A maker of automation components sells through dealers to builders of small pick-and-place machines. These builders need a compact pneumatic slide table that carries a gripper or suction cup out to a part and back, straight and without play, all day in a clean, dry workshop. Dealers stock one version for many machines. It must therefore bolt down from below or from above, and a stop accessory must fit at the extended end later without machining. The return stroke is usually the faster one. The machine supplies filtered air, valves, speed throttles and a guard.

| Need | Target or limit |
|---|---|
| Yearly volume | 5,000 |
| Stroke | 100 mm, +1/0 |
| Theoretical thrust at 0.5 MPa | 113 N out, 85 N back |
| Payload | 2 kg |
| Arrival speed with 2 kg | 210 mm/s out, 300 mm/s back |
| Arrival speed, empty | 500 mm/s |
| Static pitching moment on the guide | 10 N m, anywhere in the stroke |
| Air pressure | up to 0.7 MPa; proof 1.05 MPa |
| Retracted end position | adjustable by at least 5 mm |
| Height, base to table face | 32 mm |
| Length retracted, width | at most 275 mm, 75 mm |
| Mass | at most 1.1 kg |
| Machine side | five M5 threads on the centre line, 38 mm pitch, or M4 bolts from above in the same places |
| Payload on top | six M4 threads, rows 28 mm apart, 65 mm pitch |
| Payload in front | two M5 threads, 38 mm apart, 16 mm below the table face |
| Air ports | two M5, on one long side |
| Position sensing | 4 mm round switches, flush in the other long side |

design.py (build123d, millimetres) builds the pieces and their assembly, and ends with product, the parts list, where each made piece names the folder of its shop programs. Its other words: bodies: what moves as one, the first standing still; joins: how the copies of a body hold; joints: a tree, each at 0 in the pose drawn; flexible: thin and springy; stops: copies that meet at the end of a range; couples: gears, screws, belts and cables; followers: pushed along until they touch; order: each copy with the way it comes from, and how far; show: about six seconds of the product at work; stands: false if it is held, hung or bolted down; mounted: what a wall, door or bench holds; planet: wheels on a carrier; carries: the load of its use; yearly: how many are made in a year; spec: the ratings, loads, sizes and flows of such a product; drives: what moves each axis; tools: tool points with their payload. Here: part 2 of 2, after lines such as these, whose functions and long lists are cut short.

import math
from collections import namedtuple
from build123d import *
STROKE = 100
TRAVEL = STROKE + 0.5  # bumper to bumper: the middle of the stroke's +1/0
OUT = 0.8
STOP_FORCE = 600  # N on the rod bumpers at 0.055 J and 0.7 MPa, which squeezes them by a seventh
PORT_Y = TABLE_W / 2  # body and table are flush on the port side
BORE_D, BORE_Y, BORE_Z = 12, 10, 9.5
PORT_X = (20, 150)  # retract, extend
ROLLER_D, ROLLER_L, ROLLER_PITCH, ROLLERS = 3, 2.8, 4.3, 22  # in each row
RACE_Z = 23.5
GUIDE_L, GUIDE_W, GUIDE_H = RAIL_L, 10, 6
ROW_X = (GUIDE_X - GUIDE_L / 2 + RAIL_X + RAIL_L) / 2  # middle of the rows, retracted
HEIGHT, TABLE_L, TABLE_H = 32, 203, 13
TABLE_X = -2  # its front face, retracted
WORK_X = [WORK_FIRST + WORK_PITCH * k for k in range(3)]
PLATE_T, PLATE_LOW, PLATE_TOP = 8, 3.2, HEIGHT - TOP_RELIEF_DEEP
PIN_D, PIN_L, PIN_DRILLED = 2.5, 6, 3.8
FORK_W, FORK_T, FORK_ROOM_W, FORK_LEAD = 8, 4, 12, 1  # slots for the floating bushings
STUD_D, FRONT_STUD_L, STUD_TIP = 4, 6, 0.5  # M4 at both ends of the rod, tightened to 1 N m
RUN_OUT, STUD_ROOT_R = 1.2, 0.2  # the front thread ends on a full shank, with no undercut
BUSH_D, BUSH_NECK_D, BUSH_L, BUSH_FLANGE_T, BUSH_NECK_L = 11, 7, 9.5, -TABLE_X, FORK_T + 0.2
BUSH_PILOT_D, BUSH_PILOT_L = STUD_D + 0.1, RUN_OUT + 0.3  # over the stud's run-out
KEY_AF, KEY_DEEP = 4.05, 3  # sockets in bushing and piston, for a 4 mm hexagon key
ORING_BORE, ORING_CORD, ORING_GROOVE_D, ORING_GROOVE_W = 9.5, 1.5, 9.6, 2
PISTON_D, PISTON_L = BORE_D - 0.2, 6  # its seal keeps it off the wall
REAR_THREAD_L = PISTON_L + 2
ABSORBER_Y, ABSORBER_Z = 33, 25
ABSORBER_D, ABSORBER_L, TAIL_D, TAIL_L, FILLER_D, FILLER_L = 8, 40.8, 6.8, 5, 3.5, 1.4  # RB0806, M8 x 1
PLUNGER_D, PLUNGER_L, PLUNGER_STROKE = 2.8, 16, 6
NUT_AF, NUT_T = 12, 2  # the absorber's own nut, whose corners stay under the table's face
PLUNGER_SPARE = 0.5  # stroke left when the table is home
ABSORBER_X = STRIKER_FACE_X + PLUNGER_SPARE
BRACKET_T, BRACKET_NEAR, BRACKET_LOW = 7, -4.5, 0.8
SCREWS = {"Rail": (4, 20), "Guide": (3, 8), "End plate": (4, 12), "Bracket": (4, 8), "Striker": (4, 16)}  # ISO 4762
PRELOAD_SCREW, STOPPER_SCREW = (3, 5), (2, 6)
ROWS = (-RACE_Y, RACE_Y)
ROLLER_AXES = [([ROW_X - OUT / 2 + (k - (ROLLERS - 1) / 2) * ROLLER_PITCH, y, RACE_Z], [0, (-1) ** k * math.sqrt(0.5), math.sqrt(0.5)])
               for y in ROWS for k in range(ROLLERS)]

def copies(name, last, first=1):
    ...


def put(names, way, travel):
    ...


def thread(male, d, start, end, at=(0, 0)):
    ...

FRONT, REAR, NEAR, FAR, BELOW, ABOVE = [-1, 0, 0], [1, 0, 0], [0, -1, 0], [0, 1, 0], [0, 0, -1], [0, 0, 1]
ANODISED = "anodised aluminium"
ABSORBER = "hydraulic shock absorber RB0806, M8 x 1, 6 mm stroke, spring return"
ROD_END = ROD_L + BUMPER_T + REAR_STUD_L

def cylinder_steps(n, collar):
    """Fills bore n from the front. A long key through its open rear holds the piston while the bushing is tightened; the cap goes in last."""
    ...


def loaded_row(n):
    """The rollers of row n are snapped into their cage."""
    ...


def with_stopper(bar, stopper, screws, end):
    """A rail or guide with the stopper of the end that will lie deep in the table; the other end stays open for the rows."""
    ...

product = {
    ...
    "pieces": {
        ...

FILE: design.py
        "End plate": {"folder": "end_plate", "material": "aluminium 6061-T6", "finish": ANODISED},
        "Absorber bracket": {"folder": "absorber_bracket", "material": "aluminium 6061-T6", "finish": ANODISED,
                             "threads": [thread(False, ABSORBER_D, 0, BRACKET_T, (ABSORBER_Y, ABSORBER_Z))]},
        "Striker": {"folder": "striker", "material": "aluminium 6061-T6", "finish": ANODISED},
        "Rail": {"folder": "rail", "material": "tool steel O1", "finish": "ground steel"},
        "Guide": {"folder": "guide", "material": "tool steel O1", "finish": "ground steel"},
        "Rail stopper": {"folder": "rail_stopper", "material": "stainless steel 304", "finish": "stainless steel"},
        "Guide stopper": {"folder": "guide_stopper", "material": "stainless steel 304", "finish": "stainless steel"},
        "Roller spacer": {"folder": "roller_spacer", "material": "acetal (POM)", "finish": "white plastic"},
        "Rod": {"folder": "rod", "material": "stainless steel 303", "finish": "polished stainless steel",
                "threads": [thread(True, STUD_D, -RUN_OUT, -FRONT_STUD_L), thread(True, STUD_D, ROD_END - REAR_THREAD_L, ROD_END)]},
        "Floating bushing": {"folder": "floating_bushing", "material": "stainless steel 303", "finish": "stainless steel",
                             "threads": [thread(False, STUD_D, BUSH_PILOT_L, BUSH_L - KEY_DEEP)]},
        "Piston": {"folder": "piston", "material": "aluminium 6061-T6", "finish": "aluminium", "threads": [thread(False, STUD_D, 0, PISTON_L)]},
        "Piston spacer": {"folder": "piston_spacer", "material": "aluminium 6061-T6", "finish": "aluminium"},
        "Magnet holder": {"folder": "magnet_holder", "material": "aluminium 6061-T6", "finish": "aluminium"},
        "Rod cover": {"folder": "rod_cover", "material": "aluminium 6061-T6", "finish": ANODISED},
        "Seal support": {"folder": "seal_support", "material": "brass C360", "finish": "nickel"},
        "Head cap": {"folder": "head_cap", "material": "acetal (POM)", "finish": "#d9d8c8 plastic"},
        "Rod bumper": {"folder": "rod_bumper", "material": "TPU", "finish": "#c9b04a plastic"},
        "End bumper": {"folder": "end_bumper", "material": "TPU", "finish": "#c9b04a plastic"},
        "Label": {"folder": "label", "material": "PET", "finish": "white plastic"},
        "Roller": {"bought": "cylindrical bearing roller 3 x 2.8, hardened and lapped", "material": "bearing steel 100Cr6", "finish": "steel", "grams": 0.15},
        "Magnet": {"bought": "bonded ring magnet 11.5 x 6.5 x 3", "material": "ferrite", "finish": "dark grey plastic", "grams": 0.8},
        "Piston seal": {"bought": "pneumatic piston seal NBR 12 x 7 x 2.3", "material": "rubber NBR", "finish": "black rubber", "grams": 0.1},
        "Rod seal": {"bought": "pneumatic U-cup rod seal NBR 6 x 9 x 2.5", "material": "rubber NBR", "finish": "black rubber", "grams": 0.1},
        "O-ring": {"bought": f"ORING {ORING_BORE}x{ORING_CORD}", "material": "rubber NBR"},
        "Retaining ring": {"bought": "internal spiral retaining ring (lugless circlip) 13 x 1, for a DIN 472 groove",
                           "material": "spring steel", "finish": "blackened steel", "grams": 0.4, "flexible": True},
        "Absorber": {"bought": ABSORBER, "material": "steel", "finish": "blackened steel", "grams": 12,
                     "threads": [thread(True, ABSORBER_D, 0, ABSORBER_L - TAIL_L)]},
        "Absorber plunger": {"bought": ABSORBER, "material": "steel", "finish": "chrome", "grams": 1},
        "Lock nut": {"bought": "hexagon lock nut M8 x 1, 12 across flats, 2 thick", "material": "steel", "finish": "zinc steel", "grams": 1.2,
                     "threads": [thread(False, ABSORBER_D, 0, NUT_T)]},
        "Preload screw": {"bought": "ISO4026 M%dx%d" % PRELOAD_SCREW, "finish": "nickel-plated steel"},
        "Stopper screw": {"bought": "cross-recessed countersunk screw ISO 7046 M%d x %d" % STOPPER_SCREW, "material": "steel",
                          "finish": "nickel-plated steel", "grams": 0.15,
                          "threads": [thread(True, STOPPER_SCREW[0], -0.6 * STOPPER_SCREW[0], -STOPPER_SCREW[1])]},
        "Dowel pin": {"bought": f"ISO2338 {PIN_D}x{PIN_L}", "finish": "stainless steel"},
        **{f"{name} screw": {"bought": "ISO4762 M%dx%d" % size, "finish": "nickel-plated steel"} for name, size in SCREWS.items()},
    },
    # The rods float 0.5 sideways and 0.2 endwise in the end plate, and the two rows run separately
    "bodies": {
        "body": ["Body-1"],
        "table": ["Table-1", "End plate-1", "End bumper-1", "Label-1", "Striker-1", "Magnet holder-1", "Magnet-1", "Piston spacer-1",
                  *[copy for name in ("Guide", "End plate screw", "Dowel pin", "Striker screw", "Floating bushing", "Rod", "Rod bumper", "Piston", "Piston seal")
                    for copy in copies(name, 2)],
                  *copies("Guide screw", 10), *copies("Preload screw", 5), *copies("Guide stopper", 4), *copies("Stopper screw", 8, 5)],
        "rows": copies("Roller spacer", 2),
        **{f"roller {k}": [f"Roller-{k}"] for k in range(1, 2 * ROLLERS + 1)},
        "plunger": ["Absorber plunger-1"],
    },
    # Anaerobic compound locks and seals the pistons on their rods; a removable grade on the bushings and all screws is not listed
    "joins": [["Label-1", "Table-1", "glue"], ["End bumper-1", "End plate-1", "snap"],
              *[[f"Piston-{n}", f"Rod-{n}", "glue"] for n in (1, 2)], *[[pin, "Table-1", "press"] for pin in copies("Dowel pin", 2)]],
    "joints": [
        {"name": "stroke", "type": "slide", "on": "body", "moves": "table", "at": [ROW_X, 0, RACE_Z], "axis": FRONT, "range": [-OUT, TRAVEL - OUT]},
        {"name": "rows", "type": "slide", "on": "body", "moves": "rows", "at": [ROW_X, 0, RACE_Z], "axis": FRONT, "range": [-OUT / 2, (TRAVEL - OUT) / 2]},
        {"name": "plunger", "type": "slide", "on": "body", "moves": "plunger", "at": [ABSORBER_X, ABSORBER_Y, ABSORBER_Z], "axis": FRONT,
         "range": [-OUT - PLUNGER_SPARE, PLUNGER_STROKE - PLUNGER_SPARE - OUT]},
        *[{"name": f"roller {k}", "type": "hinge", "on": "rows", "moves": f"roller {k}", "at": centre, "axis": axis}
          for k, (centre, axis) in enumerate(ROLLER_AXES, 1)],
    ],
    # Screwed forward and locked by its nut, the absorber becomes the rear stop and takes 5 or more off the stroke; it is drawn fixed
    "stops": [{"joint": "stroke", "at": -OUT, "between": ["End bumper-1", "Body-1"]},
              *[{"joint": "stroke", "at": TRAVEL - OUT, "between": [f"Rod bumper-{n}", f"Rod cover-{n}"]} for n in (1, 2)]],
    "couples": [{"follows": "rows", "drive": "stroke", "ratio": 0.5, "between": ["Roller-1", "Rail-1"], "friction": True, "planet": True},
                *[{"follows": f"roller {k}", "drive": "stroke", "ratio": math.copysign(math.degrees(1 / ROLLER_D), centre[1]),
                   "between": [f"Roller-{k}", f"Guide-{ROWS.index(centre[1]) + 1}"], "friction": True, "planet": True}
                  for k, (centre, axis) in enumerate(ROLLER_AXES, 1)]],
    "followers": [{"joint": "plunger", "between": ["Absorber plunger-1", "Striker-1"], "toward": 1}],
    # Two 12 mm pistons: 113 N out and 85 N back at 0.5 MPa, 158 N out at 0.7 MPa. Air is the only supply; valve and switches are the machine's.
    "drives": [{"joint": "stroke", "by": ["Body-1", "Piston-1"], "rated": 113, "peak": 158, "speed": 500}],
    # The full payload is for 210 mm/s at the extended stop and 300 mm/s at the absorber.
    "tools": [{"on": "Table-1", "at": [TABLE_X + WORK_X[1] - OUT, 0, HEIGHT], "payload_kg": 2}],
    "carries": [{"on": ["Table-1"], "newtons": 20}],
    "order": [
        {"put": ["Body-1"]},
        *cylinder_steps(1, ["Magnet holder-1", "Magnet-1"]),
        *cylinder_steps(2, ["Piston spacer-1"]),
        loaded_row(1), loaded_row(2),
        with_stopper("Rail-1", "Rail stopper-2", copies("Stopper screw", 4, 3), REAR),
        *[with_stopper(f"Guide-{n}", f"Guide stopper-{n}", f"Stopper screw-{n + 4}", FRONT) for n in (1, 2)],
        {"group": "end plate", "steps": [{"put": ["End plate-1"]}, put("End bumper-1", REAR, 10)]},
        # The slide is preloaded aside, where a key still reaches the guides' screws to lock them.
        {"group": "slide", "steps": [
            {"put": ["Table-1"]}, put(copies("Dowel pin", 2), FRONT, 8),
            # The datum guide is screwed tight against its wall, the other only snug and backed off.
            put("@Guide-2", BELOW, 15), put(copies("Guide screw", 10, 6), BELOW, 20),
            put("@Guide-1", BELOW, 15), put(copies("Guide screw", 5), BELOW, 20),
            # Grease holds the rows in the guides' vees until the rail slides in between them; the last stoppers shut rows and rail in.
            *[put(f"@row {n}", REAR, GUIDE_L) for n in (2, 1)], put("@Rail-1", REAR, TABLE_L + 10),
            put("Rail stopper-1", FRONT, 10), put(copies("Stopper screw", 2), FRONT, 10),
            put(copies("Guide stopper", 4, 3), REAR, 10), put(copies("Stopper screw", 8, 7), REAR, 10),
            put(copies("Preload screw", 5), NEAR, 12),
            put("@end plate", FRONT, 15), put(copies("End plate screw", 2), FRONT, 20)]},
        # As the rail sinks into its seat, the forks drop over the bushings' necks.
        put("@slide", ABOVE, 25), put(copies("Rail screw", 5), BELOW, 30),
        put("Striker-1", FAR, 10), put(copies("Striker screw", 2), FAR, 25),
        put("Absorber bracket-1", REAR, 10), put(copies("Bracket screw", 4), REAR, 20),
        put(["Absorber-1", "Absorber plunger-1"], REAR, 25), put("Lock nut-1", REAR, 35),
        put("Label-1", NEAR, 10),
    ],
    "show": [{"move": {"stroke": TRAVEL - OUT}, "seconds": 1.6}, {"move": {"stroke": TRAVEL - OUT}, "seconds": 0.6},
             {"move": {"stroke": -OUT}, "seconds": 1.6}, {"move": {"stroke": -OUT}, "seconds": 0.6},
             {"move": {"stroke": TRAVEL - OUT}, "seconds": 0.8}, {"move": {"stroke": 0}, "seconds": 0.8}],
    # It is bolted into a machine, whose guard covers the closing gaps at the end plate and the striker.
    "stands": False,
    "mounted": ["Body-1"],
    "spec": {
        "size": [None, None, HEIGHT],
        "grams": 990,
        "mates": [["Body-1", "M5"], ["Table-1", "M4"], ["End plate-1", "M5"]],
        "work": [{"drive": "stroke", "by": "fluid", "out": "stroke", "travel": STROKE, "newtons": 85, "rated": 113}],
        "loads": [{"in": "Body-1", "bar": 10.5}, {"joint": "stroke", "newtons": 158},
                  {"on": "End plate-1", "newtons": STOP_FORCE, "way": REAR, "at": [TABLE_X - FORK_T - OUT, 0, BORE_Z]},
                  {"on": "Table-1", "newtons": 100, "way": BELOW, "at": [TABLE_X, 0, PLATE_TOP]}],  # 10 N m about the roller rows
        "flows": [{"of": "air", "bar": 7, "in": [x, PORT_Y - 2, BORE_Z], "out": [x + 5, -BORE_Y - 4.5, BORE_Z], "bore": 1.5} for x in PORT_X],
    },
}
